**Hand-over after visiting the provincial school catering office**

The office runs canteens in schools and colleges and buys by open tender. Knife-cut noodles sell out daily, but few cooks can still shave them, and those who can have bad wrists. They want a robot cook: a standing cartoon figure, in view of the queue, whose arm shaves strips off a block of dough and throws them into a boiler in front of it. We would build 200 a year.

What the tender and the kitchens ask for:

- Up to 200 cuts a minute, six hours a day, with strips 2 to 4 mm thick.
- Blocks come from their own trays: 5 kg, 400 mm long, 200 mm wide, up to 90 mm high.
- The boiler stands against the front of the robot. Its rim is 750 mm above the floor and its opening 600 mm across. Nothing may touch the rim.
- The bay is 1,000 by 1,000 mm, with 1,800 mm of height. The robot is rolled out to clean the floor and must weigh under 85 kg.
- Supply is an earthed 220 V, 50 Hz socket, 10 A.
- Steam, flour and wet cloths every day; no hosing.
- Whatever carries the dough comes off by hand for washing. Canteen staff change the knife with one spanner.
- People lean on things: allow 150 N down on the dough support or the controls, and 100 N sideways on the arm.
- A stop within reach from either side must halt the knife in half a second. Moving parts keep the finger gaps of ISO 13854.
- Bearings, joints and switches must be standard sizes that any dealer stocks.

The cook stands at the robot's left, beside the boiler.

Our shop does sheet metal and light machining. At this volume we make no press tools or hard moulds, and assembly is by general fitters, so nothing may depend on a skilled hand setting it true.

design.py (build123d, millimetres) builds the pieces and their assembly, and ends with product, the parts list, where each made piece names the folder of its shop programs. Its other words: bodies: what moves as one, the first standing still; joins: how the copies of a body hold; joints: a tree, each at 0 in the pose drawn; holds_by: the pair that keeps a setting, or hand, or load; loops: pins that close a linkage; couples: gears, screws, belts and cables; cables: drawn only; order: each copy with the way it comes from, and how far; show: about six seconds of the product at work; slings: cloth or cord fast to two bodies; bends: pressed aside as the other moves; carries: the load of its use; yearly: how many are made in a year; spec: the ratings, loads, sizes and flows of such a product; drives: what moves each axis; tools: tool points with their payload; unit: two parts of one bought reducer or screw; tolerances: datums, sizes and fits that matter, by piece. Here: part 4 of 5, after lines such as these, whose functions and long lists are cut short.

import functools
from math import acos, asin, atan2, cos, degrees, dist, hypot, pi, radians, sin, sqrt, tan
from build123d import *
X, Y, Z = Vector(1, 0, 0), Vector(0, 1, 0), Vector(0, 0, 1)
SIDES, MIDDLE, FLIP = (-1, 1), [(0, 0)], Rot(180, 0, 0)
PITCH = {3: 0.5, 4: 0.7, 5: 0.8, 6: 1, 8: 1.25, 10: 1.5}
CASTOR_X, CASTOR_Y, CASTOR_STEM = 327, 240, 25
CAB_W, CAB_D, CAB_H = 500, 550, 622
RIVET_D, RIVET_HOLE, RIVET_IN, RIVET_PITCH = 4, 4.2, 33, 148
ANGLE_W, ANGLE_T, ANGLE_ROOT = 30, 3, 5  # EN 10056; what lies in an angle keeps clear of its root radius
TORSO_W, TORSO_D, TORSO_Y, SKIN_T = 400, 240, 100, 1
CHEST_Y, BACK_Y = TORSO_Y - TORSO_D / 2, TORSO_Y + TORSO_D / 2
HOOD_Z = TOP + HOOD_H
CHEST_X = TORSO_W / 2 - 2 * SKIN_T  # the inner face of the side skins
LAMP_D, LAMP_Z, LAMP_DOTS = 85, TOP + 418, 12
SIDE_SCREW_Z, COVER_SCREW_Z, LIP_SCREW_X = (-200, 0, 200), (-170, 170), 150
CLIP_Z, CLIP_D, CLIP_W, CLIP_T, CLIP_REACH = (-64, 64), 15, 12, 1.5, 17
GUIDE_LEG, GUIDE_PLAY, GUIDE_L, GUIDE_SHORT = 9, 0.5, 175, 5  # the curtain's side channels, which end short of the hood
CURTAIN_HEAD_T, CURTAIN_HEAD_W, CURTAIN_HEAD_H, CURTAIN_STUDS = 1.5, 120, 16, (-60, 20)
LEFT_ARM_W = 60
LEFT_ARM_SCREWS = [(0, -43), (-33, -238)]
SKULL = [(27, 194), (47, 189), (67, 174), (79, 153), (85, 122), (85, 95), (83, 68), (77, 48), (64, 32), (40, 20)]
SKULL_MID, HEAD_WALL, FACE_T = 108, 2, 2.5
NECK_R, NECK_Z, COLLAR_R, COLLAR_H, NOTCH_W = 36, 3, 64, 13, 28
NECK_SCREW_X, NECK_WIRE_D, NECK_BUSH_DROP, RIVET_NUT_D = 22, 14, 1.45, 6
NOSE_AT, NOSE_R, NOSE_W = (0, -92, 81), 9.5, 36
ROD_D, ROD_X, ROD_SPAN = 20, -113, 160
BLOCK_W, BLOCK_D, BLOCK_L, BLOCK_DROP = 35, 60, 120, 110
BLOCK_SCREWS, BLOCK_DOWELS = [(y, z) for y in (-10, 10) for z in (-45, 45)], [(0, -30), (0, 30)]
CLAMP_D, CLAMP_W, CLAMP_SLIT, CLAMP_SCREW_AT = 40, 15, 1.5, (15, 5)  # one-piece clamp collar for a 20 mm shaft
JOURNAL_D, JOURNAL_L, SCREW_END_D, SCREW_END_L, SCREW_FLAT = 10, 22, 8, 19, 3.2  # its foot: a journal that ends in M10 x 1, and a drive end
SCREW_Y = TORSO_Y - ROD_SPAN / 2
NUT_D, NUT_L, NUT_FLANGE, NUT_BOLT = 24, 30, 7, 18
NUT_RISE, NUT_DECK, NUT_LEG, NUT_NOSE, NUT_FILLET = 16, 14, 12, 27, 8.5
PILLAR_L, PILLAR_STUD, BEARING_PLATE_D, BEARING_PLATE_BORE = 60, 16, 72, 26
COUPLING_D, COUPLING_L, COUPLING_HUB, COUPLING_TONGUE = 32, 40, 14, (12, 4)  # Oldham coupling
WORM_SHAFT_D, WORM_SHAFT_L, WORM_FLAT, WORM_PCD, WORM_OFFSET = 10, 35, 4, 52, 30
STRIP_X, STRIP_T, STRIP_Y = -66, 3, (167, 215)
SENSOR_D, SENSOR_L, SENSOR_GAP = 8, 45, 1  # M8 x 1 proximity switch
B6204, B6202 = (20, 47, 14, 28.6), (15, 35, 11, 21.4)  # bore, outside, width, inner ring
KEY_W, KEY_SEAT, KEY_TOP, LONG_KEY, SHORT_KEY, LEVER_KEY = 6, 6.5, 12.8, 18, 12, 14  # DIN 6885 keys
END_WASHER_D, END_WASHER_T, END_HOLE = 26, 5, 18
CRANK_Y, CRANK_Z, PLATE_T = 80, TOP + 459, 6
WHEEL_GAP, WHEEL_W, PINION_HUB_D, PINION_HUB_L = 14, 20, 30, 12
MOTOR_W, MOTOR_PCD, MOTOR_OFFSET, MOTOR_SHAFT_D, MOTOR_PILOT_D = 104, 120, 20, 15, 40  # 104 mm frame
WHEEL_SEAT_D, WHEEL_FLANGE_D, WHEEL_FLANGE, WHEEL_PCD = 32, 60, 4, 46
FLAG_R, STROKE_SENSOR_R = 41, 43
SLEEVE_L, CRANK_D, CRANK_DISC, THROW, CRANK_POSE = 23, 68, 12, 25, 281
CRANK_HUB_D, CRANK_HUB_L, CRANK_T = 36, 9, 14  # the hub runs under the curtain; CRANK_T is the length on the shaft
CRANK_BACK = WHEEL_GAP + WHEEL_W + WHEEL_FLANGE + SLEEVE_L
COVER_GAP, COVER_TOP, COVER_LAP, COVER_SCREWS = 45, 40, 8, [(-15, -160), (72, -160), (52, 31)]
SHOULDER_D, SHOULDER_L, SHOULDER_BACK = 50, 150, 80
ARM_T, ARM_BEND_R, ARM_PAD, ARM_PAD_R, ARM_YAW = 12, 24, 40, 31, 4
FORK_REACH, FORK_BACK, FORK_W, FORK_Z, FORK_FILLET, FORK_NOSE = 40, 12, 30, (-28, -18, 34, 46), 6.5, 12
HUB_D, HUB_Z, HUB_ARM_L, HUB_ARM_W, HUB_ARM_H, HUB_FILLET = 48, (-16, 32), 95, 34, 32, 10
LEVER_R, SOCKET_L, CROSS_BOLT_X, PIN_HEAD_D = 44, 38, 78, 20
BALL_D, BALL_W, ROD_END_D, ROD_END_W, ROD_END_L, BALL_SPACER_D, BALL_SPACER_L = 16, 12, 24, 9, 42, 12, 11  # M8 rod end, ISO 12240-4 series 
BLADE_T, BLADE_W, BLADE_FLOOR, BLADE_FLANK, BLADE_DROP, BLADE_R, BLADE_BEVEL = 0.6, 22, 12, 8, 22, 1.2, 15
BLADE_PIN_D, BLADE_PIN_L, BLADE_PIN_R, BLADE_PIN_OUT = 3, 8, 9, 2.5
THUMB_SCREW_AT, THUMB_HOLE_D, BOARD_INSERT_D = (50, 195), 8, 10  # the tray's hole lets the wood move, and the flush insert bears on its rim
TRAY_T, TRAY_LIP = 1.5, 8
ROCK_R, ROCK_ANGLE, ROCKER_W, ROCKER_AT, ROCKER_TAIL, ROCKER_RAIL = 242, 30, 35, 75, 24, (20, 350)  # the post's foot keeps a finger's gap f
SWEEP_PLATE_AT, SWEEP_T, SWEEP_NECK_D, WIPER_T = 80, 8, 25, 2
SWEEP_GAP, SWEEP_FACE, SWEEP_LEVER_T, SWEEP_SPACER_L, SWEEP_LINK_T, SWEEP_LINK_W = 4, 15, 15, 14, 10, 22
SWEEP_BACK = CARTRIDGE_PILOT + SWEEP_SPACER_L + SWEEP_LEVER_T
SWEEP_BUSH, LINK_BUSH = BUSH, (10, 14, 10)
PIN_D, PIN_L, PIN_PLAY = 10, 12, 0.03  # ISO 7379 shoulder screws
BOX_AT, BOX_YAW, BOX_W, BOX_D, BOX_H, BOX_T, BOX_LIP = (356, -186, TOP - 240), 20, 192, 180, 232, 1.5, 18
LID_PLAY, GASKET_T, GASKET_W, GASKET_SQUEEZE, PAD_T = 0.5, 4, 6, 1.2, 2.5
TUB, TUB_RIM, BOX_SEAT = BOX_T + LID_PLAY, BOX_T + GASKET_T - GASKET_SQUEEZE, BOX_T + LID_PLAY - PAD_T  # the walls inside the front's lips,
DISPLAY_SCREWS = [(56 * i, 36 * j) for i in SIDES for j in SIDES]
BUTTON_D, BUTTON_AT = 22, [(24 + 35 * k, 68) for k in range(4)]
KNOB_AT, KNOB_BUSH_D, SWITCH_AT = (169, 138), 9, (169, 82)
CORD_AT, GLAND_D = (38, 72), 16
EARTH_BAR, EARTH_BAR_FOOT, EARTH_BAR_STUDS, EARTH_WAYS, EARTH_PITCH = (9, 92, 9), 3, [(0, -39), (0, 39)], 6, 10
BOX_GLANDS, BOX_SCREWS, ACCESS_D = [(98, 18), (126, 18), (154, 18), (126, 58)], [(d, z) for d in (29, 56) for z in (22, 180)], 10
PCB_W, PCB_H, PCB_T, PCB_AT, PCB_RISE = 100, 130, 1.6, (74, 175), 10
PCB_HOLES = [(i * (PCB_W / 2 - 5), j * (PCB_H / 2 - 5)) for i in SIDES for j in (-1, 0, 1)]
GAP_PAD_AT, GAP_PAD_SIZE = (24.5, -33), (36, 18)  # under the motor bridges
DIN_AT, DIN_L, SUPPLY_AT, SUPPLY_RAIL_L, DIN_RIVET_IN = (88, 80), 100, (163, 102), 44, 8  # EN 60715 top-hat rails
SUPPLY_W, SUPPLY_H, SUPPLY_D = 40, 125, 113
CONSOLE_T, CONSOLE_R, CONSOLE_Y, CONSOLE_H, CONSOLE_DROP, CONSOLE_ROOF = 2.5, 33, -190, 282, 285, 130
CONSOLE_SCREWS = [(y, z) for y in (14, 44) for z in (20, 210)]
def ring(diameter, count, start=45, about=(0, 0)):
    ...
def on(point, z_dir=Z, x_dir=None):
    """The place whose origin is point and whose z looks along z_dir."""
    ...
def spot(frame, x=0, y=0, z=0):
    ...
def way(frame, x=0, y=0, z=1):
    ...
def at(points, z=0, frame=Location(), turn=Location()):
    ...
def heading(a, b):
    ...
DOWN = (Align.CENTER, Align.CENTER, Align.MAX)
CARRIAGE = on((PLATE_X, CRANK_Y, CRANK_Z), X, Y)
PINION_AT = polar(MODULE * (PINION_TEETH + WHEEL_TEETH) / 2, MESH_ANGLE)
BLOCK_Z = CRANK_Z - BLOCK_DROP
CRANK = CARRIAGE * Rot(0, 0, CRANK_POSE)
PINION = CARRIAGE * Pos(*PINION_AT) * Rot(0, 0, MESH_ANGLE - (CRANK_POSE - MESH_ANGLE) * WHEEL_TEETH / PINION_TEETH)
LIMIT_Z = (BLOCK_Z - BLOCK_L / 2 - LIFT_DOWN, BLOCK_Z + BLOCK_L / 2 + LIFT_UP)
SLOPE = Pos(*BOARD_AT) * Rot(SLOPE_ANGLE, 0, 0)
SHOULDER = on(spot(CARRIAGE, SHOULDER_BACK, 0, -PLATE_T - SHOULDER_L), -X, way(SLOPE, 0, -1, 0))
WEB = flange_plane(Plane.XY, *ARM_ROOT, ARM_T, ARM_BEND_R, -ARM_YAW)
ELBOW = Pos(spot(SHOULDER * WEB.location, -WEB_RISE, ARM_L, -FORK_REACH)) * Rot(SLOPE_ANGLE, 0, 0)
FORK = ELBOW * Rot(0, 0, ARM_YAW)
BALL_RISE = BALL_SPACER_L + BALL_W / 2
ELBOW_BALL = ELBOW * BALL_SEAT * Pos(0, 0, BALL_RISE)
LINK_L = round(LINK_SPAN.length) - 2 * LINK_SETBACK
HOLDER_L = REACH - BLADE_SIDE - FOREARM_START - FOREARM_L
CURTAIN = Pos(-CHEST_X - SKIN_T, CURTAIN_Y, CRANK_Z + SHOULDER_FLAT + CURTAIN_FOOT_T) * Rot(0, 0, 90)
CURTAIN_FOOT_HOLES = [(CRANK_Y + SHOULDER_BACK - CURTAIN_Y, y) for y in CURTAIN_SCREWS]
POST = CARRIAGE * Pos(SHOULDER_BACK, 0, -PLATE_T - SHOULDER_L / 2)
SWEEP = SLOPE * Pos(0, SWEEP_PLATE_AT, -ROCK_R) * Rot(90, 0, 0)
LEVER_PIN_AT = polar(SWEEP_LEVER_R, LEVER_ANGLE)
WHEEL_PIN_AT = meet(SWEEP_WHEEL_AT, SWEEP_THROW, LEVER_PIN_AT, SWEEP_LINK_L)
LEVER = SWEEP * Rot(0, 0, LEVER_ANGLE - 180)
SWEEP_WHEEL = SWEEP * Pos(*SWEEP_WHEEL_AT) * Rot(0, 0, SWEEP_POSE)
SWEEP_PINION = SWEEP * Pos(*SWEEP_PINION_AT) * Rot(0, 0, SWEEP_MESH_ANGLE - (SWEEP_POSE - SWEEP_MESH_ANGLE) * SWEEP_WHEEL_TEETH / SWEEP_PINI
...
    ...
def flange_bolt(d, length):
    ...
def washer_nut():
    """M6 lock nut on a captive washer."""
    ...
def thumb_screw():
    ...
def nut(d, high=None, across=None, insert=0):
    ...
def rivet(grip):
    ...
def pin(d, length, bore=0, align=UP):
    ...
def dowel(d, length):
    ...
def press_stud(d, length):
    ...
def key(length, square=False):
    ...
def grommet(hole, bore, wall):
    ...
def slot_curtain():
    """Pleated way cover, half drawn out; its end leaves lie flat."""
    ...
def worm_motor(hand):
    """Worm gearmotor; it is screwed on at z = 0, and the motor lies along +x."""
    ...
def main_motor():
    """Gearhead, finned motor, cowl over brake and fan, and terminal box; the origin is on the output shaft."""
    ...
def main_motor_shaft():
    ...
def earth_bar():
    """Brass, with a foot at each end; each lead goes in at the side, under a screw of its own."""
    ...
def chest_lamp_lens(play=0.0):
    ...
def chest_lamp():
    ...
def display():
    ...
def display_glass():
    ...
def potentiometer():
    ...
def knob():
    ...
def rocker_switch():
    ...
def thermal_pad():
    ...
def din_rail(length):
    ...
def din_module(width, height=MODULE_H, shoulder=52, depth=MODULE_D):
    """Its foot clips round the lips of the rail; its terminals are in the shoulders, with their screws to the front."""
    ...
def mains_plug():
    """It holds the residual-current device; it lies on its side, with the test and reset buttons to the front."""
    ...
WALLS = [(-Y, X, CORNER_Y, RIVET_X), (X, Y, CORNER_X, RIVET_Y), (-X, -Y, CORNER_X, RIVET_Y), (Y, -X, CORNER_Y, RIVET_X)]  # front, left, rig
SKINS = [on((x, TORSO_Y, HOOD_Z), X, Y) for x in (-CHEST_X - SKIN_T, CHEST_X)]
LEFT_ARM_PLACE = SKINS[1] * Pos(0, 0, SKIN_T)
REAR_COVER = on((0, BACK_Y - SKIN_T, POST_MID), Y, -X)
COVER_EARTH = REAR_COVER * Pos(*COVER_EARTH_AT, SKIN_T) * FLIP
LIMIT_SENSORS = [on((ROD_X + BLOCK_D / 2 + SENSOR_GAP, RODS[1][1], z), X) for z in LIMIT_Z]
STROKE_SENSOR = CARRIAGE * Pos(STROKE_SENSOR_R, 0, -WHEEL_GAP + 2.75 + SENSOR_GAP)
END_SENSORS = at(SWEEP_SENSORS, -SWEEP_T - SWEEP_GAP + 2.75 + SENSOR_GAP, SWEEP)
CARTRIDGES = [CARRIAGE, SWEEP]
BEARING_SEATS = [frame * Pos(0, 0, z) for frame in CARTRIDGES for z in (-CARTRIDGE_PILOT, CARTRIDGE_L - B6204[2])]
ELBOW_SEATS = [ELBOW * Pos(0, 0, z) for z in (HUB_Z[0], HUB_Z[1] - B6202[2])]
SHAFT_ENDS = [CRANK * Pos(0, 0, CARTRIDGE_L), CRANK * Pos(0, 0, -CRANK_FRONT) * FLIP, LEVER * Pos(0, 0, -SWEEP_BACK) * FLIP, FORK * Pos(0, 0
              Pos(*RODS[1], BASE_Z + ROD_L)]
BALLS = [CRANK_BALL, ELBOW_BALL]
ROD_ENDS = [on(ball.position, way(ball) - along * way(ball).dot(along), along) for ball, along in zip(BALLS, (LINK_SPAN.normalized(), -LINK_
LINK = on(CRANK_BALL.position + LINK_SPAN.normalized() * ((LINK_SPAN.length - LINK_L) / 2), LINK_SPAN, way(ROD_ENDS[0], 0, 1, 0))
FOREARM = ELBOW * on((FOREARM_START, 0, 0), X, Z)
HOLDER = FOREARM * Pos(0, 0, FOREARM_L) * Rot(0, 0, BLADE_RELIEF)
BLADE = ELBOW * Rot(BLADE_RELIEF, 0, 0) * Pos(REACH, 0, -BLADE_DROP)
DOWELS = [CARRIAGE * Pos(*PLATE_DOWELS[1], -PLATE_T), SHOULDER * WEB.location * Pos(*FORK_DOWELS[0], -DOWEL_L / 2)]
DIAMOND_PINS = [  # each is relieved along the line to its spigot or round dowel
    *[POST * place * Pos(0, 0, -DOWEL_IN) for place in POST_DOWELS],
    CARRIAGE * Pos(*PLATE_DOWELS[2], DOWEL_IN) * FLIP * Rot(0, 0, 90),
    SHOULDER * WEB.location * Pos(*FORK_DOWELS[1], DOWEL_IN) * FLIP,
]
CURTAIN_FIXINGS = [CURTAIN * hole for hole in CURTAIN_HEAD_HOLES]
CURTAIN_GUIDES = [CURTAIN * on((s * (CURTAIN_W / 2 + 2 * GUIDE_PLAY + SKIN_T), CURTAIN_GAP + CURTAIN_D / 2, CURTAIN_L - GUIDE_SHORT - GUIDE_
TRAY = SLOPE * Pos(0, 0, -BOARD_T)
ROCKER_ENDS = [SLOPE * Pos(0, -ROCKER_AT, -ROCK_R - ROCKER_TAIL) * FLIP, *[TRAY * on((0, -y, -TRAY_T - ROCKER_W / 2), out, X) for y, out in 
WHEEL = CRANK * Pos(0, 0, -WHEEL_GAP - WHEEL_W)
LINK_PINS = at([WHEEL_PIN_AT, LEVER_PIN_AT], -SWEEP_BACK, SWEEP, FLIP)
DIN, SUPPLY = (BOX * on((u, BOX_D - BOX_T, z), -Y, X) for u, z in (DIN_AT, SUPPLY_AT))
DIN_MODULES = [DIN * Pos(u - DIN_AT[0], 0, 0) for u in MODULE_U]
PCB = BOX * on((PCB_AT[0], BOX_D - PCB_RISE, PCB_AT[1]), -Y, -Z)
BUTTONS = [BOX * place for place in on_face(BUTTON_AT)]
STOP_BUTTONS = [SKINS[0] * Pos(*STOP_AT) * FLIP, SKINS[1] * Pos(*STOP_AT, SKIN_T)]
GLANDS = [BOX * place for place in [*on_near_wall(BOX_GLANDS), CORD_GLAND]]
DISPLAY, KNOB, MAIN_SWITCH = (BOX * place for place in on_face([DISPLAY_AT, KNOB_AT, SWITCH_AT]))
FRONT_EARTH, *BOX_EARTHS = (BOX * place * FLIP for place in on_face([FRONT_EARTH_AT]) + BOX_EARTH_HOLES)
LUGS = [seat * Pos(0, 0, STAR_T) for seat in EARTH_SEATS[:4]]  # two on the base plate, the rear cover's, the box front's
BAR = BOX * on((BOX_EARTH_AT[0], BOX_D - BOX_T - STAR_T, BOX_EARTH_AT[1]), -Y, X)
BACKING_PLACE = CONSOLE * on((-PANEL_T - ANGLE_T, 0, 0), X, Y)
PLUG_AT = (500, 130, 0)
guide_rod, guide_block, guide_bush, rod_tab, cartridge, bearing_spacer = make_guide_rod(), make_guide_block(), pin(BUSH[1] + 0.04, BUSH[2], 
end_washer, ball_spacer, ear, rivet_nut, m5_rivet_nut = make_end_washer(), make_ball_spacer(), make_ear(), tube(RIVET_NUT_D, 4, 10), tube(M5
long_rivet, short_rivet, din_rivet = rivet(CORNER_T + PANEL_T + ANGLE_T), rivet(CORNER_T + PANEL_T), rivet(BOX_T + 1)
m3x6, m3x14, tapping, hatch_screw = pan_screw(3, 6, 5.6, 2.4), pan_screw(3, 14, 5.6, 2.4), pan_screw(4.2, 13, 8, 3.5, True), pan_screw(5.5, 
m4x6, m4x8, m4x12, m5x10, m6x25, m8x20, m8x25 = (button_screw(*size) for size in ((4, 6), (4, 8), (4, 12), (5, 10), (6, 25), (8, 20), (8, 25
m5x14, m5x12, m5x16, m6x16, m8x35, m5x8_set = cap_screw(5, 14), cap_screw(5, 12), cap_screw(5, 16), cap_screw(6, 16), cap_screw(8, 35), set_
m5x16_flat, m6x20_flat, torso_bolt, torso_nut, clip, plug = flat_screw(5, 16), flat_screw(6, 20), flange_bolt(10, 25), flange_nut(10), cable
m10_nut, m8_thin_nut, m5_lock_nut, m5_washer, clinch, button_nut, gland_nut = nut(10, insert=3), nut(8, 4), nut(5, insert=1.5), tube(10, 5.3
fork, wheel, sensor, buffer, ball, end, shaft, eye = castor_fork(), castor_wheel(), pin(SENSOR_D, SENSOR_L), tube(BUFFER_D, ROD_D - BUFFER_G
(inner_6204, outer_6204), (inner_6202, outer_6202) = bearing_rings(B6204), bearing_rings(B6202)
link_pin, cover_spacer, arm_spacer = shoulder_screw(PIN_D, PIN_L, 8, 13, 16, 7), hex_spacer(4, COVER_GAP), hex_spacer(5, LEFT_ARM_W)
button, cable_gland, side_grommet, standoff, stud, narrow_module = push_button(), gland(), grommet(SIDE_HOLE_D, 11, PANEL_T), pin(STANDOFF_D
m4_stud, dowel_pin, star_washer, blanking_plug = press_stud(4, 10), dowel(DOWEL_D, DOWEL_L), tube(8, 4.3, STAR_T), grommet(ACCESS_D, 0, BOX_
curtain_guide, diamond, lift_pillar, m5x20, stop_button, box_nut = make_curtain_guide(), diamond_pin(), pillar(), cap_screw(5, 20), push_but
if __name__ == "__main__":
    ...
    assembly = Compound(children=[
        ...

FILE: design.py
        *[on((ROD_X + BLOCK_D / 2 + NUT_LEG, SCREW_Y + y, BLOCK_Z + z), X) * m6x25 for y, z in BLOCK_SCREWS if z > 0],  # Nut bracket screw, thread lock
        *[place * sensor for place in LIMIT_SENSORS],  # Lift limit switch
        *[on((x, RODS[1][1], z), out, Z) * m8_thin_nut for z in LIMIT_Z for x, out in ((STRIP_X, -X), (STRIP_X + STRIP_T, X))],  # Sensor nut

        CARRIAGE * make_carriage_plate(),  # Carriage plate-1
        *[place * guide_block for place in at(RODS, BLOCK_Z)],  # Guide block
        *[place * end_turn * Pos(0, 0, BLOCK_L / 2) * guide_bush for place in at(RODS, BLOCK_Z) for end_turn in (Location(), FLIP)],  # Guide bush
        *[place * dowel_pin for place in DOWELS],  # Dowel
        *[place * diamond for place in DIAMOND_PINS],  # Diamond pin
        *[place * m6x16 for place in at(BLOCK_BOLTS, -PLATE_T, CARRIAGE, FLIP)],  # Block screw, thread lock
        CARRIAGE * Pos(*PINION_AT) * main_motor(),  # Stroke motor-1
        PINION * main_motor_shaft(),  # Stroke motor shaft-1
        *[place * m8x20 for place in at(MOTOR_BOLTS, -PLATE_T, CARRIAGE, FLIP)],  # Motor screw, thread lock
        PINION * Pos(0, 0, -WHEEL_GAP - WHEEL_W - 1) * make_stroke_pinion(),  # Stroke pinion-1
        *[frame * cartridge for frame in CARTRIDGES],  # Bearing cartridge
        *[place * m5x16 for frame, t in zip(CARTRIDGES, (PLATE_T, SWEEP_T)) for place in at(CARTRIDGE_BOLTS, -t, frame, FLIP)],  # Cartridge screw, thread lock
        *[place * outer_6204 for place in BEARING_SEATS],  # Shaft bearing outer ring
        *[place * inner_6204 for place in BEARING_SEATS],  # Shaft bearing inner ring
        *[place * Pos(0, 0, B6204[2]) * bearing_spacer for place in BEARING_SEATS[::2]],  # Bearing spacer
        CRANK * make_crankshaft(),  # Crankshaft-1
        CRANK * Pos(0, 0, WHEEL_KEY_Z) * key(LONG_KEY),  # Wheel key-1
        CRANK * Pos(0, 0, CRANK_KEY_Z) * key(SHORT_KEY),  # Crank key-1
        WHEEL * make_wheel_hub(),  # Wheel hub-1
        WHEEL * make_stroke_wheel(),  # Stroke wheel-1
        *[place * m5x16_flat for place in at(WHEEL_SCREWS, -WHEEL_FLANGE, WHEEL, FLIP)],  # Wheel screw, thread lock
        CRANK * Pos(-FLAG_R, 0, -WHEEL_GAP) * m5x10,  # Flag screw, thread lock-1
        CRANK * Pos(0, 0, -CRANK_BACK) * make_crank_sleeve(),  # Crank sleeve-1
        CRANK * Pos(0, 0, -CRANK_BACK - CRANK_HUB_L - CRANK_DISC) * make_crank(),  # Crank-1
        *[place * end_washer for place in SHAFT_ENDS],  # End washer
        *[place * Pos(0, 0, END_WASHER_T) * m6x20_flat for place in SHAFT_ENDS],  # End screw, thread lock
        STROKE_SENSOR * sensor,  # Stroke sensor-1
        CARRIAGE * Pos(STROKE_SENSOR_R, 0, 0) * Rot(0, 0, 90) * m8_thin_nut,  # Sensor nut-5
        *[place * cover_spacer for place in at(COVER_SCREWS, -PLATE_T, CARRIAGE, FLIP)],  # Cover spacer
        CARRIAGE * Pos(0, 0, -PLATE_T - COVER_GAP) * make_slot_cover(),  # Slot cover-1
        CARRIAGE * Pos(0, 0, -PLATE_T - COVER_GAP) * make_gear_guard(),  # Gear guard-1
        *[place * m4_stud for place in at(COVER_SCREWS, -PLATE_T - COVER_GAP - SKIN_T, CARRIAGE)],  # Slot cover stud
        *[place * m4x12 for place in at(COVER_SCREWS, 0, CARRIAGE)],  # Slot cover screw

        POST * make_shoulder_post(),  # Shoulder post-1
        *[place * m8x20 for place in at(moved(SHOULDER_BOLTS, (SHOULDER_BACK, 0)), 0, CARRIAGE)],  # Shoulder screw, thread lock
        *[place * m8x25 for place in at(ARM_BOLTS, ARM_T, SHOULDER)],  # Arm screw, thread lock
        SHOULDER * make_upper_arm(),  # Upper arm-1
        FORK * make_elbow_fork(),  # Elbow fork-1
        *[place * m6x25 for place in at(FORK_SCREWS, ARM_T, SHOULDER * WEB.location)],  # Fork screw, thread lock
        FORK * make_elbow_pin(),  # Elbow pin-1
        FORK * Pos(0, 0, FORK_Z[1]) * tube(21, B6202[0] + 0.1, HUB_Z[0] - FORK_Z[1]),  # Elbow shim-1
        ELBOW_SEATS[0] * Pos(0, 0, B6202[2]) * make_elbow_spacer(),  # Elbow spacer-1
        *[place * inner_6202 for place in ELBOW_SEATS],  # Elbow bearing inner ring
        *[place * outer_6202 for place in ELBOW_SEATS],  # Elbow bearing outer ring
        ELBOW * make_elbow_hub(),  # Elbow hub-1
        FOREARM * make_forearm(),  # Forearm-1
        ELBOW * Pos(CROSS_BOLT_X, 0, HUB_ARM_H / 2) * cap_screw(5, 40),  # Forearm bolt-1
        ELBOW * Pos(CROSS_BOLT_X, 0, -HUB_ARM_H / 2) * FLIP * m5_lock_nut,  # Forearm nut-1
        HOLDER * make_blade_holder(),  # Blade holder-1
        BLADE * make_blade(),  # Blade-1
        HOLDER * Pos(BLADE_PIN_R, 0, HOLDER_L + BLADE_PIN_OUT - BLADE_PIN_L) * dowel(BLADE_PIN_D, BLADE_PIN_L),  # Blade pin-1
        HOLDER * Pos(0, 0, HOLDER_L + BLADE_T) * washer_nut(),  # Blade nut-1
        *[place * Pos(0, 0, -BALL_RISE) * ball_spacer for place in BALLS],  # Ball spacer
        *[place * ball for place in BALLS],  # Rod end ball
        *[place * Pos(0, 0, BALL_W / 2) * m8x35 for place in BALLS],  # Rod end bolt, thread lock
        *[place * end for place in ROD_ENDS],  # Rod end
        LINK * make_connecting_rod(),  # Connecting rod-1
        *[LINK * place * m8_thin_nut for place in (FLIP, Pos(0, 0, LINK_L))],  # Rod lock nut

        SWEEP * make_sweep_bracket(),  # Sweep bracket-1
        SWEEP_MOTOR * worm_motor(-1),  # Sweep motor-1
        SWEEP_PINION * FLIP * shaft,  # Sweep motor shaft-1
        *[place * m6x20_flat for place in at(WORM_BOLTS, SWEEP_T, SWEEP_MOTOR)],  # Sweep motor screw, thread lock
        SWEEP_PINION * Pos(0, 0, SWEEP_TEETH_Z - 1) * make_sweep_pinion(),  # Sweep pinion-1
        SWEEP_WHEEL * Pos(0, 0, SWEEP_TEETH_Z) * make_sweep_wheel(),  # Sweep wheel-1
        SWEEP_WHEEL * Pos(*SWEEP_FLAG_AT, -SWEEP_T - SWEEP_GAP) * m5x10,  # Flag screw, thread lock-2
        SWEEP_WHEEL * Pos(0, 0, -SWEEP_T) * make_wheel_axle(),  # Wheel axle-1
        SWEEP_WHEEL * flange_bolt(8, 20),  # Axle screw, thread lock-1
        SWEEP_WHEEL * Pos(0, 0, -SWEEP_T - SWEEP_PLAY - SWEEP_BUSH[2]) * tube(SWEEP_BUSH[1] + 0.04, SWEEP_BUSH[0] + 0.02, SWEEP_BUSH[2]),  # Wheel bush-1
        *[place * link_pin for place in LINK_PINS],  # Link pin, thread lock
        SWEEP * Pos(*WHEEL_PIN_AT, -SWEEP_BACK - (PIN_L + SWEEP_LINK_T) / 2) * Rot(0, 0, heading(WHEEL_PIN_AT, LEVER_PIN_AT)) * make_sweep_link(),  # Sweep link-1
        *[place * tube(LINK_BUSH[1] + 0.04, PIN_D + PIN_PLAY, LINK_BUSH[2]) for place in at([WHEEL_PIN_AT, LEVER_PIN_AT], -SWEEP_BACK - (PIN_L + SWEEP_LINK_T) / 2, SWEEP)],  # Link bush
        LEVER * Pos(0, 0, -SWEEP_BACK) * make_sweep_lever(),  # Sweep lever-1
        LEVER * Pos(0, 0, SWEEP_LEVER_T - SWEEP_BACK) * make_lever_spacer(),  # Lever spacer-1
        LEVER * Pos(0, 0, LEVER_KEY_Z) * key(LEVER_KEY, square=True),  # Lever key-1
        LEVER * make_sweep_shaft(),  # Sweep shaft-1
        *[place * sensor for place in END_SENSORS],  # Sweep limit switch
        *[place * m8_thin_nut for place in at(SWEEP_SENSORS, 0, SWEEP)],  # Sensor nut
        SLOPE * Pos(0, -ROCKER_AT, (ROCKER_POST_L - ROCKER_TAIL) / 2 - ROCK_R) * make_rocker_post(),  # Rocker post-1
        TRAY * on((0, -sum(ROCKER_RAIL) / 2, -TRAY_T - ROCKER_W / 2), Y, X) * make_rocker_rail(),  # Rocker rail-1
        *[place * plug for place in ROCKER_ENDS],  # Tube plug
        TRAY * make_board_tray(),  # Board tray-1
        *[place * stud for place in at(BOARD_HOLES, -TRAY_T, TRAY)],  # Board stud
        TRAY * make_dough_board(),  # Dough board-1
        TRAY * Pos(*THUMB_HOLE[0]) * FLIP * pin(BOARD_INSERT_D, 8, 6, DOWN),  # Board insert-1
        TRAY * Pos(*THUMB_HOLE[0], -TRAY_T) * FLIP * thumb_screw(),  # Thumb screw-1

        SKINS[0] * make_right_skin(),  # Right skin-1
        *[place * curtain_guide for place in CURTAIN_GUIDES],  # Curtain guide
        CURTAIN * slot_curtain(),  # Slot curtain-1
        CURTAIN * make_curtain_foot(),  # Curtain foot-1
        *[place * m4x8 for place in at(CURTAIN_FOOT_HOLES, 0, CURTAIN)],  # Curtain screw, thread lock
        CURTAIN * make_curtain_head(),  # Curtain head-1
        *[place * Pos(0, 0, -SKIN_T) * m4_stud for place in CURTAIN_FIXINGS],  # Curtain stud
        *[place * Pos(0, 0, CURTAIN_HEAD_T) * nut(4, insert=1.8) for place in CURTAIN_FIXINGS],  # Curtain nut
        SKINS[1] * make_left_skin(),  # Left skin-1
        CHEST * make_chest(),  # Chest-1
        REAR_COVER * make_rear_cover(),  # Rear cover-1
        *[on((s * (CHEST_X + SKIN_T), TORSO_Y + y, HOOD_Z + z), s * X) * tapping for s in SIDES for y, z in SIDE_SCREWS],  # Skin screw
        *[on((s * LIP_SCREW_X, BACK_Y, RAIL_Z), Y) * tapping for s in SIDES],  # Skin screw
        *[place * tapping for place in at(COVER_HOLES, SKIN_T, REAR_COVER)],  # Rear cover screw
        on(WIPER_AT - Z * 0.4, -Y, X) * make_wiper(),  # Wiper-1
        on((0, CHEST_Y, LAMP_Z), -Y, X) * chest_lamp(),  # Chest lamp-1
        on((0, CHEST_Y, LAMP_Z), -Y, X) * chest_lamp_lens(),  # Chest lamp lens-1
        LEFT_ARM_PLACE * make_left_arm_band(),  # Left arm band-1
        LEFT_ARM_PLACE * Pos(0, 0, LEFT_ARM_W) * make_left_arm_cheek(),  # Left arm cheek-1
        *[place * arm_spacer for place in at(LEFT_ARM_SCREWS, 0, LEFT_ARM_PLACE)],  # Left arm spacer
        *[place * m5x10 for place in at(LEFT_ARM_SCREWS, 0, SKINS[1], FLIP) + at(LEFT_ARM_SCREWS, LEFT_ARM_W + SKIN_T, LEFT_ARM_PLACE)],  # Left arm screw
        HEAD * make_collar(),  # Collar-1
        HEAD * make_head(),  # Head-1
        *[place * rivet_nut for place in at(NECK_SCREWS, NECK_Z, HEAD)],  # Neck nut
        *[place * m4x12 for place in at(NECK_SCREWS, -SKIN_T - 0.07, HEAD, FLIP)],  # Neck screw
        HEAD * Pos(0, 0, -NECK_BUSH_DROP) * FLIP * grommet(NECK_WIRE_D, 10, NECK_BUSH_DROP + NECK_Z + HEAD_WALL),  # Neck grommet-1
        HEAD * make_face_plate(),  # Face plate-1
        HEAD * Pos(*NOSE_AT) * make_nose(),  # Nose-1
        *[HEAD * place * eye for place in EYES],  # Eye lamp
        *[HEAD * Rot(0, 0, turn) * EAR * ear for turn in (0, 180)],  # Ear
        HEAD * Pos(0, 0, SKULL[0][1]) * make_topknot(),  # Topknot-1

        CONSOLE * make_console_bracket(),  # Console bracket-1
        *[CONSOLE * on((CONSOLE_T, y, z), X) * clinch for y, z in CONSOLE_SCREWS],  # Clinch nut
        *[BOX * place * clinch for place in on_near_wall(BOX_SCREWS, PAD_T + CONSOLE_T)],  # Clinch nut
        BACKING_PLACE * make_backing_plate(),  # Backing plate-1
        *[place * m5x10 for place in at(CONSOLE_SCREWS, 0, BACKING_PLACE, FLIP)],  # Console screw
        *[BOX * place * FLIP * m5x10 for place in on_near_wall(BOX_SCREWS, -BOX_T)],  # Console screw
        BOX * make_control_chassis(),  # Control chassis-1
        BOX * make_control_side(),  # Control side-1
        BOX * make_gland_plate(),  # Gland plate-1
        BOX * make_box_pad(),  # Box pad-1
        *[BOX * place * blanking_plug for place in on_far_wall(BOX_SCREWS)],  # Blanking plug
        BOX * BOX_CLIP_RIVET * tube(9, RIVET_D, SEAL_T),  # Sealing washer-1
        BOX * BOX_CLIP_RIVET * Pos(0, 0, SEAL_T) * rivet(SEAL_T + BOX_T + CLIP_T),  # Clip rivet-1
        BOX * make_control_front(),  # Control front-1
        BOX * on((BOX_W / 2, BOX_T, BOX_H / 2), Y, X) * make_box_gasket(),  # Box gasket-1
        *[BOX * place * Pos(0, 0, -TUB) * FLIP * box_nut for place in LID_SCREWS],  # Box nut
        *[BOX * place * m4x8 for place in LID_SCREWS],  # Box screw
        *[BOX * place * FLIP * standoff for place in on_rear_wall(STANDOFFS)],  # Standoff
        PCB * Pos(*GAP_PAD_AT) * thermal_pad(),  # Thermal pad-1
        PCB * make_controller_board(),  # Controller board-1
        *[place * m3x6 for place in at(PCB_HOLES, PCB_T, PCB)],  # Board screw
        *[place * press_stud(4, 12) for place in (COVER_EARTH, FRONT_EARTH, *BOX_EARTHS)],  # Earth stud
        BAR * earth_bar(),  # Earth terminal bar-1
        *[place * nut(4) for place in [*[lug * Pos(0, 0, LUG_T) for lug in LUGS[2:]], *at(EARTH_BAR_STUDS, EARTH_BAR_FOOT, BAR)]],  # Earth nut
        SUPPLY * din_rail(SUPPLY_RAIL_L),  # Supply rail-1
        SUPPLY * din_module(SUPPLY_W, SUPPLY_H, SUPPLY_D + 3, SUPPLY_D),  # Power supply-1
        DIN * din_rail(DIN_L),  # DIN rail-1
        *[BOX * place * din_rivet for place in on_rear_wall(DIN_HOLES)],  # Rail rivet
        DIN_MODULES[0] * narrow_module,  # Breaker-1
        DIN_MODULES[1] * narrow_module,  # Contactor-1
        DIN_MODULES[2] * din_module(SPEED_PACK_W),  # Speed controller-1
        *[place * cable_gland for place in GLANDS],  # Gland
        *[place * Pos(0, 0, -BOX_T) * FLIP * gland_nut for place in GLANDS],  # Gland nut
        DISPLAY * display(),  # Display-1
        DISPLAY * display_glass(),  # Display glass-1
        *[place * m3x6 for place in at(DISPLAY_SCREWS, -BOX_T, DISPLAY, FLIP)],  # Display screw
        BUTTONS[0] * button,  # Start button-1
        BUTTONS[1] * button,  # Pause button-1
        *[place * button for place in BUTTONS[2:4]],  # Lift button
        *[place * stop_button for place in STOP_BUTTONS],  # Emergency stop button
        *[place * Pos(0, 0, -wall) * FLIP * button_nut for places, wall in ((BUTTONS, BOX_T), (STOP_BUTTONS, SKIN_T)) for place in places],  # Button nut
        KNOB * potentiometer(),  # Speed potentiometer-1
        KNOB * nut(KNOB_BUSH_D, 2, 12),  # Potentiometer nut-1
        KNOB * knob(),  # Speed knob-1
        MAIN_SWITCH * Rot(0, 0, 90) * rocker_switch(),  # Main switch-1
        Pos(*PLUG_AT) * mains_plug(),  # Mains plug-1
    ])

# ---------------------------------------------------------------- product

STEEL, SHEET, STAINLESS, ALU, FREE_CUTTING = "mild steel S235", "steel DC01", "stainless steel 304", "aluminium 6061-T6", "free-cutting steel 11SMnPb30"
PALE, BLUE, GREY, BEIGE, RED = "#e4e4dc paint", "#12509e paint", "#5c6266 paint", "#a8a492 paint", "#d23c3c plastic"
MADE = [
    (STEEL, GREY, "Cross rail, Bottom side rail, Top right rail, Top left rail, Bearer, Console upright, Backing plate, Base plate, Frame post, Front rail, Rear rail, Frame tie, Sensor strip"),
    (STEEL, "zinc steel", "Outrigger, Rod tab, Lift bracket, Bearing plate, Carriage plate, Sweep bracket, Sweep lever"),
    (SHEET, BLUE, "Front panel, Console panel, Side panel, Back panel, Hatch"),
    (SHEET, "#aebdbb paint", "Corner post"),
    (SHEET, PALE, "Chest, Right skin, Curtain guide, Left skin, Rear cover"),
    (SHEET, "#d6bf94 paint", "Left arm band, Left arm cheek"),
    (SHEET, BEIGE, "Console bracket, Control chassis, Control side, Gland plate, Box pad, Control front"),
    ("galvanised steel DX51D", "zinc steel", "Floor"),
    (STAINLESS, "#45464a stainless steel", "Cabinet top"),
    (STAINLESS, "stainless steel", "Slot cover, Gear guard, Curtain foot, Curtain head, Connecting rod, Forearm, Blade holder, Sweep shaft, Rocker post, Rocker rail, Board tray, Elbow pin, Elbow spacer, Ball spacer"),
    ("stainless steel 420", "stainless steel", "Blade"),
    ("hardened shaft steel", "chrome", "Guide rod"),
    ("steel C45", "blackened steel", "Crankshaft, Stroke pinion, Sweep pinion, Crank, Wheel axle"),
    (FREE_CUTTING, "zinc steel", "Wheel hub, Bearing spacer, Crank sleeve, Lever spacer, End washer"),
    (ALU, "aluminium", "Guide block, Nut bracket, Stop tube, Bearing cartridge, Shoulder post, Elbow fork, Elbow hub, Sweep link"),
    ("aluminium 5052-H32", "aluminium", "Upper arm"),
    ("aluminium 7075-T6", "aluminium", "Sweep wheel"),
    ("acetal (POM)", "white plastic", "Stroke wheel"),
    ("rubber NBR", "black rubber", "Wiper"),
    ("foam", "black rubber", "Box gasket"),
    ("beech", "#e3a776 beech", "Dough board"),
    ("PVC", RED, "Head"),
    ("PA12", "#d23c3c paint", "Collar"),
    ("PA12", "#f6dcd2 paint", "Face plate"),
    ("PA12", "#1c1c22 paint", "Nose, Ear"),
    ("PA12", "#e6d878 paint", "Topknot"),
    ("FR4", "green", "Controller board"),
]
STANDARD = {
    "RIVET 4x4.6": "Frame rivet",
    "RIVET 4x1.6": "Panel rivet",
    "RIVET 4x2.5": "Rail rivet",
    "RIVET 4x4": "Clip rivet",
    "TAPPING 4.2x13": "Clip screw, Rear cover screw",
    "ISO7045 M3x6": "Board screw, Display screw",
    "ISO7045 M3x14": "Switch screw",
    "ISO7380 M4x6": "Earth screw",
    "ISO7380 M4x8": "Terminal screw, Curtain screw, Box screw",
    "ISO7380 M4x12": "Neck screw, Slot cover screw",
    "ISO7380 M5x10": "Top screw, Flag screw, Left arm screw, Console screw",
    "ISO7380 M6x25": "Fork screw, Nut bracket screw",
    "ISO7380 M8x20": "Motor screw, Shoulder screw",
    "ISO7380 M8x25": "Arm screw",
    "ISO4762 M5x12": "Lift foot screw",
    "ISO4762 M5x14": "Sweep foot screw",
    "ISO4762 M5x16": "Cartridge screw, Tab bolt",
    "ISO4762 M5x20": "Lead nut screw",
    "ISO4762 M5x40": "Forearm bolt",
    "ISO4762 M6x16": "Flange bearing screw, Stop collar screw, Block screw",
    "ISO4762 M8x35": "Rod end bolt",
    "ISO10642 M5x16": "Wheel screw",
    "ISO10642 M6x20": "Rod screw, End screw, Sweep motor screw, Pillar screw",
    "ISO4026 M5x8": "Set screw",
    "ISO4032 M4": "Earth nut",
    "ISO4035 M8": "Rod lock nut",
    "ISO4035 M8x1": "Sensor nut",
    "ISO4035 M10x1": "Journal nut",
    "ISO10511 M4": "Curtain nut",
    "ISO7040 M5": "Forearm nut",
    "ISO7040 M10": "Castor nut, Outrigger nut",
    "ISO7089 M5": "Foot washer",
    "ISO2338 3x8": "Blade pin",  # stainless
    "ISO2338 6x16": "Dowel",
    "CLINCH M5": "Clinch nut",
    "STANDOFF M3x10": "Standoff",
    "STUD M4x10": "Slot cover stud, Curtain stud",
    "STUD M4x12": "Earth stud",
    "STUD M6x10": "Board stud",
    "BEARING 6204": "Shaft bearing outer ring, Shaft bearing inner ring",  # sealed, 2RS
    "BEARING 6202": "Elbow bearing outer ring, Elbow bearing inner ring",  # sealed, 2RS, with food-grade grease
}


def thread(d, start, end, point=(0, 0), male=False, pitch=None):
    return {"male": male, "d": d, "pitch": pitch or PITCH[d], "from": [*point, start], "to": [*point, end]}


def tapped(d, place, start, end):
    """A tapped hole down the -z of that place."""
    return thread(d, 0, 0) | {"from": list(spot(place, 0, 0, -start)), "to": list(spot(place, 0, 0, -end))}


def unit(name, finish, grams, *threads, material="steel"):
    return {"bought": name, "finish": finish, "material": material, "grams": grams, **({"threads": list(threads)} if threads else {})}


CASTOR_NAME = "swivel castor 75 mm with brake, M10 x 25 stem"
LIFT_MOTOR_NAME = "worm gear motor 24 V 60 W, 20:1, 150 rpm, with Hall encoder and suppressor"
SWEEP_MOTOR_NAME = "worm gear motor 24 V 60 W, 60:1, 50 rpm, with Hall encoder and suppressor"
STROKE_MOTOR_NAME = "speed-control induction gear motor 220 V 250 W 1400 rpm, 3:1, with power-off spring brake 2 N m, tacho encoder and thermal cut-out"
SCREW_NAME, ROD_END_NAME = "lead screw Tr16 x 4 with machined end and bronze flange nut", "rod end SA8, M8 male"
KFL_NAME, COUPLING_NAME = "self-aligning flange ball bearing unit KFL000, 10 mm", "flexible Oldham coupling 32 x 40, bores 10 and 8, 4 N m, for 2 mm and 3 degrees of misalignment"
LAMP_NAME, DISPLAY_NAME = "LED lamp 24 V 2 W, 85 mm, self-adhesive", "panel LCD 128 x 64 with six keys, serial, 5 V 0.6 W, sealed front"
WORM_THREADS = [thread(6, 0, -15, point) for point in WORM_BOLTS]
SENSOR = unit("inductive proximity switch M8 x 1, 24 V, NPN, 2 mm on all metals", "nickel", 20, thread(SENSOR_D, 0, SENSOR_L - 5, male=True, pitch=1), material="brass")
RIVET_NUT = unit("countersunk rivet nut M5", "zinc steel", 1.8, thread(5, 0, 12))
BUTTON_THREAD = thread(BUTTON_D, 0, -14, male=True, pitch=1)
CLAMP_THREAD = tapped(6, CLAMP_SCREW, CLAMP_SCREW_AT[1] + CLAMP_SLIT / 2, CLAMP_D / 2)
COUPLING_HALF = unit(COUPLING_NAME, "aluminium", 29, tapped(5, COUPLING_SCREW, 0, (COUPLING_D - WORM_SHAFT_D) / 2), material="aluminium")
UNITS = {
    "Castor fork": unit(CASTOR_NAME, "zinc steel", 220, thread(10, 0, CASTOR_STEM, male=True)),
    "Castor wheel": unit(CASTOR_NAME, "#303030 plastic", 110, material="PA6"),
    "Hatch screw": unit("tapping screw ISO 7049 ST5.5 x 13 F, blunt", "zinc steel", 3.5, thread(5.5, 0, -13, male=True, pitch=-1.8)),
    "Skin screw": unit("earthing tapping screw ST4.2 x 13, serrated under the head", "zinc steel", 1.8, thread(4.2, 0, -13, male=True, pitch=-1.4)),
    "Torso bolt": unit("serrated flange bolt DIN 6921 M10 x 25", "zinc steel", 31, thread(10, 0, -25, male=True)),
    "Outrigger bolt": unit("serrated flange bolt DIN 6921 M10 x 25", "zinc steel", 31, thread(10, 0, -25, male=True)),
    "Torso nut": unit("serrated flange nut DIN 6923 M10", "zinc steel", 11, thread(10, 0, 10)),
    "Cable clip": unit("P-clip DIN 3016, 15 mm, steel with a rubber liner", "zinc steel", 7),
    "Sealing washer": unit("bonded sealing washer 4 x 9 x 1, stainless with an EPDM lip", "stainless steel", 0.3, material=STAINLESS),
    "Box nut": unit("closed-end self-clinching nut M4, watertight", "zinc steel", 1.6, thread(4, 0, BLIND_NUT_THREAD)),
    "Tube plug": unit("ribbed plug for square tube 35 x 35", "black plastic", 6, material="HDPE"),
    "Side grommet": unit("grommet 11 x 16", "black rubber", 2, material="rubber"),
    "Base grommet": unit("grommet 26 x 32", "black rubber", 5, material="rubber"),
    "Neck grommet": unit("grommet 10 x 14", "black rubber", 1.5, material="rubber"),
    "Blanking plug": unit("closed grommet for a 10 mm hole", "black rubber", 1, material="rubber"),
    "Slot curtain": unit("pleated way cover 160 x 10, 30 to 180 long, PU-coated, with a PVC stiffener in each pleat", "#26282c rubber", 45, material="fabric"),
    "Earth washer": unit("serrated lock washer DIN 6798 A 4.3", "zinc steel", 0.15),
    "Terminal block": unit("plug-in terminal block, 28 ways, keyed, 250 V 10 A", "#2f7d46 plastic", 70, material="PA6 V0"),
    "Earth lug": unit("ring terminal M4", "tin", 0.4, material="copper"),
    "Earth terminal bar": unit("brass earth terminal bar, 6 ways, 0.75 to 4 mm2", "brass", 45, material="brass"),
    "Cover switch": unit("door interlock switch 250 V 5 A", "black plastic", 10, material="PA6 V0"),
    "Buffer": unit("polyurethane buffer ring for a 20 mm rod, 32 x 8, 90 Shore A", "black rubber", 5, material="TPU"),
    "Stop collar": unit("one-piece clamp collar 20 x 40 x 15", "blackened steel", 100, CLAMP_THREAD),
    "Lift motor": unit(LIFT_MOTOR_NAME, "#26282c paint", 1250, *WORM_THREADS),
    "Lift motor shaft": unit(LIFT_MOTOR_NAME, "steel", 50),
    "Sweep motor": unit(SWEEP_MOTOR_NAME, "#26282c paint", 1250, *WORM_THREADS),
    "Sweep motor shaft": unit(SWEEP_MOTOR_NAME, "steel", 50),
    "Stroke motor": unit(STROKE_MOTOR_NAME, "#8e969c paint", 7400, *[thread(8, 0, 18, point) for point in ring(MOTOR_PCD, 4, about=(0, -MOTOR_OFFSET))], material="aluminium"),
    "Stroke motor shaft": unit(STROKE_MOTOR_NAME, "steel", 140),
    "Flange bearing housing": unit(KFL_NAME, "zinc", 48, material="zinc"),
    "Flange bearing inner ring": unit(KFL_NAME, "steel", 12),
    "Coupling motor hub": COUPLING_HALF,
    "Coupling screw hub": COUPLING_HALF,
    "Coupling disc": unit(COUPLING_NAME, "black plastic", 9, material="acetal (POM)"),
    "Pillar": unit("hexagon spacer M6 x 60, male and female", "zinc steel", 40, thread(6, 0, -PILLAR_STUD, male=True), thread(6, PILLAR_L, PILLAR_L - END_HOLE)),
    "Lead screw": unit(SCREW_NAME, "steel", 350, thread(JOURNAL_D, 9 - JOURNAL_L, -JOURNAL_L, male=True, pitch=1)),
    "Lead nut": unit(SCREW_NAME, "bronze", 110, *[thread(5, 0, -NUT_FLANGE, point) for point in NUT_SCREWS], material="phosphor bronze"),
    "Lift limit switch": SENSOR,
    "Sweep limit switch": SENSOR,
    "Stroke sensor": SENSOR,
    "Wheel key": unit("parallel key DIN 6885 A 6 x 6 x 18", "steel", 5),
    "Crank key": unit("parallel key DIN 6885 A 6 x 6 x 12", "steel", 3),
    "Lever key": unit("parallel key DIN 6885 B 6 x 6 x 14", "steel", 4),
    "Wheel bush": unit("sintered bronze bush 20 x 24 x 20, oiled", "bronze", 19, material="sintered bronze"),
    "Guide bush": unit("sintered bronze bush 20 x 24 x 20, oiled", "bronze", 19, material="sintered bronze"),
    "Link bush": unit("sintered bronze bush 10 x 14 x 10, oiled", "bronze", 5, material="sintered bronze"),
    "Cover spacer": unit("hexagon spacer M4 x 45, female", "zinc steel", 13, thread(4, 0, 12), thread(4, COVER_GAP, COVER_GAP - 12)),
    "Left arm spacer": unit("hexagon spacer M5 x 60, female", "zinc steel", 22, thread(5, 0, 12), thread(5, LEFT_ARM_W, LEFT_ARM_W - 12)),
    "Neck nut": unit("knurled rivet nut M4", "zinc steel", 1.2, thread(4, 0, 10)),
    "Tab nut": RIVET_NUT,
    "Top nut": RIVET_NUT,
    "Board insert": unit("barbed press-in insert for wood M6 x 8, for a 10 mm hole", "brass", 3.4, thread(6, 0, -8), material="brass"),
    "Diamond pin": unit("diamond locating pin 6 x 16, m6 shank, g6 head with 1 mm lands", "steel", 3),
    "Elbow shim": unit("shim ring DIN 988 15 x 21 x 2", "steel", 3),
    "Rod end": unit(ROD_END_NAME, "stainless steel", 26, {"male": True, "d": 8, "pitch": 1.25, "from": [ROD_END_L - 25, 0, 0], "to": [ROD_END_L, 0, 0]}, material=STAINLESS),
    "Rod end ball": unit(ROD_END_NAME, "chrome", 9),
    "Blade nut": unit("nylon-insert lock nut M6 with captive washer, A2", "stainless steel", 4, thread(6, 1.6, 6.8), material=STAINLESS),
    "Axle screw": unit("flange bolt DIN 6921 M8 x 20, 10.9", "zinc steel", 16, thread(8, 0, -20, male=True)),
    "Link pin": unit("shoulder screw ISO 7379 10 x 12, M8", "blackened steel", 22, thread(8, 0, -13, male=True)),
    "Thumb screw": unit("knurled thumb screw DIN 464 M6 x 8", "stainless steel", 28, thread(6, 0, -8, male=True), material=STAINLESS),
    "Chest lamp": unit(LAMP_NAME, "#14504e plastic", 30, material="ABS"),
    "Chest lamp lens": unit(LAMP_NAME, "#e8f6ff plastic", 15, material="PC"),
    "Eye lamp": unit("LED dome lamp 24 V 0.4 W, 26 mm, smoked", "#23233a plastic", 7, material="PC"),
    "Power supply": unit("DIN-rail power supply 220 V to 24 V, 6.5 A, 150 W", "aluminium", 600, material="aluminium"),
    "Thermal pad": unit("silicone thermal pad 36 x 18 x 10, 6 W/mK, self-adhesive", "#8c9aa8 rubber", 20, material="silicone"),
    "DIN rail": unit("top-hat rail 35 x 7.5 x 100", "zinc steel", 35),
    "Supply rail": unit("top-hat rail 35 x 7.5 x 44", "zinc steel", 15),
    "Breaker": unit("circuit breaker 6 A, 220 V, live and neutral", "white plastic", 110, material="PA6 V0"),
    "Contactor": unit("modular contactor 2 poles 16 A, coil 24 V", "white plastic", 120, material="PA6 V0"),
    "Speed controller": unit("motor speed controller 220 V 250 W with electric brake", "#3a3d40 plastic", 260, material="ABS V0"),
    "Gland": unit("cable gland M16 for 4 to 8 mm", "black plastic", 8, thread(GLAND_D, 0, -8, male=True, pitch=1.5), material="PA6"),
    "Gland nut": unit("gland lock nut M16 x 1.5", "black plastic", 2, thread(GLAND_D, 0, 5, pitch=1.5), material="PA6"),
    "Display": unit(DISPLAY_NAME, "#1b1d30 plastic", 130, *[thread(3, 0, 5.5, point) for point in DISPLAY_SCREWS], material="ABS V0"),
    "Display glass": unit(DISPLAY_NAME, "#46c4ff plastic", 12, material="acrylic"),
    "Start button": unit("push button 22 mm, green, 24 V", "#1f5a3a plastic", 25, BUTTON_THREAD, material="PA6"),
    "Pause button": unit("push button 22 mm, red, 24 V", "#6e2428 plastic", 25, BUTTON_THREAD, material="PA6"),
    "Lift button": unit("push button 22 mm, blue, 24 V", "#213a62 plastic", 25, BUTTON_THREAD, material="PA6"),
    "Emergency stop button": unit("latching emergency stop button 22 mm, IP65, 250 V 5 A", "#c82020 plastic", 40, BUTTON_THREAD, material="PA6"),
    "Button nut": unit("button nut M22 x 1", "black plastic", 2, thread(BUTTON_D, 0, 6, pitch=1), material="PA6"),
    "Speed potentiometer": unit("potentiometer 20 k, 6 mm knurled shaft", "zinc steel", 18, thread(KNOB_BUSH_D, -BOX_T, 6, male=True, pitch=0.75)),
    "Potentiometer nut": unit("panel nut M9 x 0.75", "zinc steel", 1, thread(KNOB_BUSH_D, 0, 2, pitch=0.75)),
    "Speed knob": unit("push-on knob 22 mm", "#262a38 plastic", 4, material="ABS"),
    "Main switch": unit("splash-proof rocker switch 21 x 15, 250 V 6 A", "black plastic", 6, material="PA6 V0"),
    "Mains plug": unit("earthed mains plug 250 V 10 A with 30 mA residual-current device", "white plastic", 110, material="PC V0"),
}
LOCKED = {name: f"{name}, thread lock" for name in ("Rod screw, Lift foot screw, Sweep foot screw, Set screw, Lead nut screw, Nut bracket screw, Block screw, Motor screw, Cartridge screw, "
                                                    "Wheel screw, Flag screw, End screw, Shoulder screw, Arm screw, Fork screw, Rod end bolt, Link pin, Sweep motor screw, Axle screw, Curtain screw, "
                                                    "Pillar, Pillar screw, Flange bearing screw, Journal nut, Stop collar screw").split(", ")}
pieces = {name: {"folder": name.lower().replace(" ", "_"), "material": material, "finish": finish} for material, finish, names in MADE for name in names.split(", ")}
pieces |= {LOCKED.get(name, name): {"bought": size} for size, names in STANDARD.items() for name in names.split(", ")}
pieces |= {name: pieces[name] | {"finish": "stainless steel"} for name in ("Top screw", "Box screw")}
pieces |= {LOCKED.get(name, name): bought for name, bought in UNITS.items()}


def copies(names):
    """'Nut 1-3, Plate' stands for Nut-1, Nut-2, Nut-3 and Plate-1."""
    found = []
    for item in names.split(", "):
        name, _, numbers = item.rpartition(" ") if item[-1].isdigit() else (item, "", "1")
        first, _, last = numbers.partition("-")
        found += [f"{LOCKED.get(name, name)}-{k}" for k in range(int(first), int(last or first) + 1)]
    return found


def join(kind, *pairs):
    """Each pair joins its first copies to its second: all to one, or one to one."""
    return [[a, b, kind] for first, second in pairs for a, b in zip(copies(first), copies(second) * len(copies(first)))]


def put(names, coming=None, travel=40):
    step = {"put": [names] if names[0] == "@" else copies(names)}
    return step if coming is None else step | {"from": list(coming), "travel": travel}


def steer(names, *moves):
    return put(names) | {"path": [list(move) for move in moves]}


def group(name, *steps):
    return {"group": name, "steps": list(steps)}


def cartridge_steps(k, frame):
    ring = lambda n: f"Shaft bearing outer ring {n}, Shaft bearing inner ring {n}"
    return [put(f"Bearing cartridge {k}"), put(ring(2 * k - 1), -way(frame)), put(f"Bearing spacer {k}", way(frame), 70), put(ring(2 * k), way(frame))]


def hinge(name, carrier, moves, frame, span=None):
    return {"name": name, "type": "hinge", "on": carrier, "moves": moves, "at": list(frame.position), "axis": list(way(frame))} | ({"range": span} if span else {})


FORWARD, NORMAL, ALONG_FACE, OUT_OF_FACE = way(SWEEP), way(SLOPE), way(BOX, 1, 0, 0), way(BOX, 0, -1, 0)
WEB_OUT, EAR_UP = way(SHOULDER * WEB.location), way(EAR)
order = [
    put("Cross rail 1"), put("Bottom side rail 1", X), put("Bottom side rail 2", -X), put("Cross rail 2", Y),
    put("Console upright", Z), put("Backing plate", X),
    group("top frame", put("Cross rail 3"), put("Top left rail", X), put("Bearer 1-2", -X), put("Top right rail", -X), put("Cross rail 4", Y)),
    put("@top frame", Z), put("Top nut 1-6", Z, 20),
    steer("Floor", (ANGLE_W + 2) * Z, -CAB_W * X),
    put("Outrigger 1-2", -Z), put("Outrigger bolt 1-4", -Z), put("Outrigger nut 1-4", Z),
    *[put(f"Castor fork {k}, Castor wheel {k}", -Z) for k in range(1, 5)], put("Castor nut 1-4", Z),
    put("Front panel", -Y), put("Console panel", X), put("Side panel", -X), put("Back panel", Y),
    *[put(f"Corner post {k + 1}", Vector(place.position.X, place.position.Y).normalized()) for k, place in enumerate(CABINET_CORNERS)],
    *[put(f"Frame rivet {4 * k + 1}-{4 * k + 4}" + (f", Panel rivet {6 * k + 1}-{6 * k + 6}" if k < 3 else ""), wall[0], 15) for k, wall in enumerate(WALLS)],
    put("Side grommet 1-4", X, 15),
    group("console", put("Console bracket"), put("Clinch nut 1-4", X, 8), put("Clinch nut 5-8", -ALONG_FACE, 8)),
    put("@console", X, 60), put("Console screw 1-4", -X),
    put("Cabinet top", Z, 70),

    group("rear rod", put("Guide rod 2"), put("Stop collar", Z, 330), put("Stop collar screw", Y)),
    group("torso frame", put("Base plate"), put("Frame post 1-4", Z), put("Sensor strip", Z), put("Front rail, Rear rail", Z), put("Frame tie", Z), put("Tab nut 1-4", Z, 20),
          put("Guide rod 1", Z), steer("@rear rod", 3 * Z, -60 * Y, -150 * X), put("Rod screw 1-2", -Z)),
    put("@torso frame", Z), put("Torso bolt 1-4", Z), steer("Torso nut 1-4", -120 * Z, CAB_D * Y), put("Base grommet", Z),
    put("Terminal block", Z), put("Terminal screw 1-2", Z), put("Earth washer 1-2", Z), put("Earth lug 1-2", Z), put("Earth screw 1-2", Z),
    put("Cover switch", X), put("Switch screw 1-2", X), put("Cable clip 1-2", -Y), put("Clip screw 1-2", -Y),
    group("lead screw", put("Lead screw, Lead nut"), put("Flange bearing housing, Flange bearing inner ring", -Z, 50), put("Journal nut", -Z)),
    group("lift drive", put("Lift bracket"), put("Lift motor, Lift motor shaft", -Z, 50), put("Pillar 1-3", Z), put("Coupling motor hub, Coupling disc, Coupling screw hub", Z, 50), put("Set screw 1", X, 20),
          put("Bearing plate", Z), put("Pillar screw 1-3", Z), put("@lead screw", Z), put("Flange bearing screw 1-2", Z), put("Set screw 2", -Y, 20)),
    steer("@lift drive", 3 * Z, -200 * Y),
    put("Buffer 1", Z, 330), put("Sensor nut 1, Sensor nut 3", -Y), put("Lift limit switch 1-2", X), put("Sensor nut 2, Sensor nut 4", X),

    group("crank cartridge", *cartridge_steps(1, CARRIAGE), put("Crankshaft", -X, 80), put("End washer 1", X), put("End screw 1", X)),
    group("front block", put("Guide block 1"), put("Guide bush 1", Z), put("Guide bush 2", -Z), put("Dowel 1, Diamond pin 3", -X), put("Nut bracket", X), put("Nut bracket screw 1-2", X)),
    group("rear block", put("Guide block 2"), put("Guide bush 3", Z), put("Guide bush 4", -Z)),
    group("stroke wheel", put("Wheel hub"), put("Stroke wheel", X), put("Wheel screw 1-4", -X), put("Flag screw", X)),
    group("slot cover", put("Slot cover"), put("Slot cover stud 1-3", -X, 15), put("Gear guard", X), put("Cover spacer 1-3", X)),
    group("shoulder post", put("Shoulder post"), put("Diamond pin 1", X), put("Diamond pin 2", -X)),
    group("carriage", put("Carriage plate"), put("Stroke sensor", X), put("Sensor nut 5", X, 45), put("@shoulder post", -X), put("Shoulder screw 1-4", X),
          put("@crank cartridge", X, 90), put("Cartridge screw 1-4", -X), put("@front block", X), put("Block screw 1-4", -X),
          put("Stroke motor, Stroke motor shaft", X, 60), put("Motor screw 1-4", -X), put("Stroke pinion", -X), put("Set screw 3", way(PINION, -1, 0, 0), 12),
          put("Wheel key", way(CRANK, 1, 0, 0), 10), put("@stroke wheel", -X, 140), put("Crank sleeve", -X)),
    put("@rear block", Z, 260), put("@carriage", Z, 260), put("Buffer 2", Z, 70), put("Stop tube", Z, 60), put("Rod tab 1-2", Z), put("Tab bolt 1-4", Z), put("End washer 5", Z), put("End screw 5", Z),
    put("Block screw 5-8", -X), put("Lead nut screw 1-2", Z, 25), put("Foot washer 1-2", Z, 15), put("Lift foot screw 1-2", Z, 15),
    put("@slot cover", -X, 130), *[put(f"Slot cover screw {k}", X, 15) for k in (1, 2, 3)],
    group("sweep cartridge", *cartridge_steps(2, SWEEP)),
    group("sweep wheel", put("Sweep wheel"), put("Wheel bush", FORWARD), put("Flag screw 2", FORWARD), put("Wheel axle", -FORWARD)),
    group("sweep drive", put("Sweep bracket"), put("Sweep limit switch 1-2", FORWARD), put("Sensor nut 6-7", FORWARD), put("@sweep cartridge", FORWARD), put("Cartridge screw 5-8", -FORWARD),
          put("Sweep motor, Sweep motor shaft", FORWARD, 50), put("Sweep motor screw 1-3", -FORWARD), put("Sweep pinion", -FORWARD), put("Set screw 4", way(SWEEP_PINION, 1, 0, 0), 12),
          put("@sweep wheel", -FORWARD), put("Axle screw", FORWARD)),
    steer("@sweep drive", 12 * Z, 14 * Y, 260 * X), put("Foot washer 3-5", Z, 15), put("Sweep foot screw 1-3", Z, 20),

    group("head", put("Head"), put("Neck nut 1-2", -Z, 20), put("Face plate", -Y), put("Nose", -Y), *[put(f"Eye lamp {k + 1}", way(eye)) for k, eye in enumerate(EYES)],
          put("Ear 1", EAR_UP), put("Ear 2", way(Rot(0, 0, 180) * EAR)), put("Topknot", Z), put("Collar", -Z)),
    group("chest", put("Chest"), put("@head", Z), put("Neck screw 1-2", -Z), put("Neck grommet", -Z, 20), put("Chest lamp, Chest lamp lens", -Y), put("Wiper", -Y)),
    put("@chest", Z, 640), put("Skin screw 13-14", Y),
    group("right side", put("Right skin"), put("Curtain guide 1-2", -X), put("Curtain stud 1-2", X, 15), put("Slot curtain", -Z, GUIDE_L + 10), put("Curtain foot", -Z, GUIDE_L),
          put("Curtain head", -X), put("Curtain nut 1-2", -X, 15)),
    put("@right side", -X, 130), put("Curtain screw 1-2", Z, 15),
    group("left arm", put("Left arm band"), put("Left arm cheek", X)),
    group("left side", put("Left skin"), put("Left arm spacer 1-2", X), put("Left arm screw 1-2", -X), put("@left arm", X, 70), put("Left arm screw 3-4", X)),
    put("@left side", X, 110), put("Skin screw 1-6", -X), put("Skin screw 7-12", X), put("Top screw 1-6", Z),

    group("rocker", put("Board tray"), put("Board stud 1-3", -NORMAL), put("Rocker rail", -NORMAL), put("Rocker post", -NORMAL), put("Sweep shaft", FORWARD, 220),
          *[put(f"Tube plug {k + 1}", way(end), 15) for k, end in enumerate(ROCKER_ENDS)]),
    put("@rocker", FORWARD, 145), put("Lever spacer", -FORWARD), put("Lever key", way(LEVER, 1, 0, 0), 10), steer("Sweep lever", -40 * FORWARD, 150 * Y - 30 * X), put("End washer 3", -FORWARD), put("End screw 3", -FORWARD),
    group("sweep link", put("Sweep link"), put("Link bush 1-2", -FORWARD)), put("@sweep link", -FORWARD), put("Link pin 1-2", -FORWARD),
    *[step for k, out in ((1, -X), (2, X)) for step in (put(f"Emergency stop button {k}", out, 50), steer(f"Button nut {4 + k}", -45 * out, 100 * Y))],

    put("Crank key", way(CRANK, 1, 0, 0), 10), put("Crank", -X, 30), put("End washer 2", -X), put("End screw 2", -X),
    group("forearm", put("Forearm"), put("Blade holder", X), put("Blade pin", X)),
    group("elbow hub", put("Elbow hub"), put("Elbow bearing outer ring 1, Elbow bearing inner ring 1", -NORMAL), put("Elbow spacer", NORMAL, 50), put("Elbow bearing outer ring 2, Elbow bearing inner ring 2", NORMAL),
          put("@forearm", X, 50), put("Forearm bolt", NORMAL, 50), put("Forearm nut", -NORMAL)),
    group("elbow", put("Elbow fork"), put("Elbow shim", X), put("@elbow hub", X, 60), put("Elbow pin", NORMAL, 90), put("End washer 4", -NORMAL), put("End screw 4", -NORMAL), put("Ball spacer 2", way(ELBOW_BALL))),
    group("connecting rod", put("Connecting rod"), *[step for k, s in ((1, -1), (2, 1)) for step in (put(f"Rod lock nut {k}", way(LINK) * s), put(f"Rod end {k}, Rod end ball {k}", way(LINK) * s))]),
    put("Ball spacer 1", -X), put("@connecting rod", -X), put("Rod end bolt 1", -X),
    put("Upper arm", -X, 100), put("Arm screw 1-4", -X),
    put("@elbow", way(FORK, 0, -1, 0), 80), put("Dowel 2, Diamond pin 4", WEB_OUT), put("Fork screw 1-2", WEB_OUT), put("Rod end bolt 2", way(ELBOW_BALL)),
    put("Blade", X), put("Blade nut", X),
    group("board", put("Dough board"), put("Board insert", -NORMAL)), put("@board", NORMAL, 30), put("Thumb screw", -NORMAL),
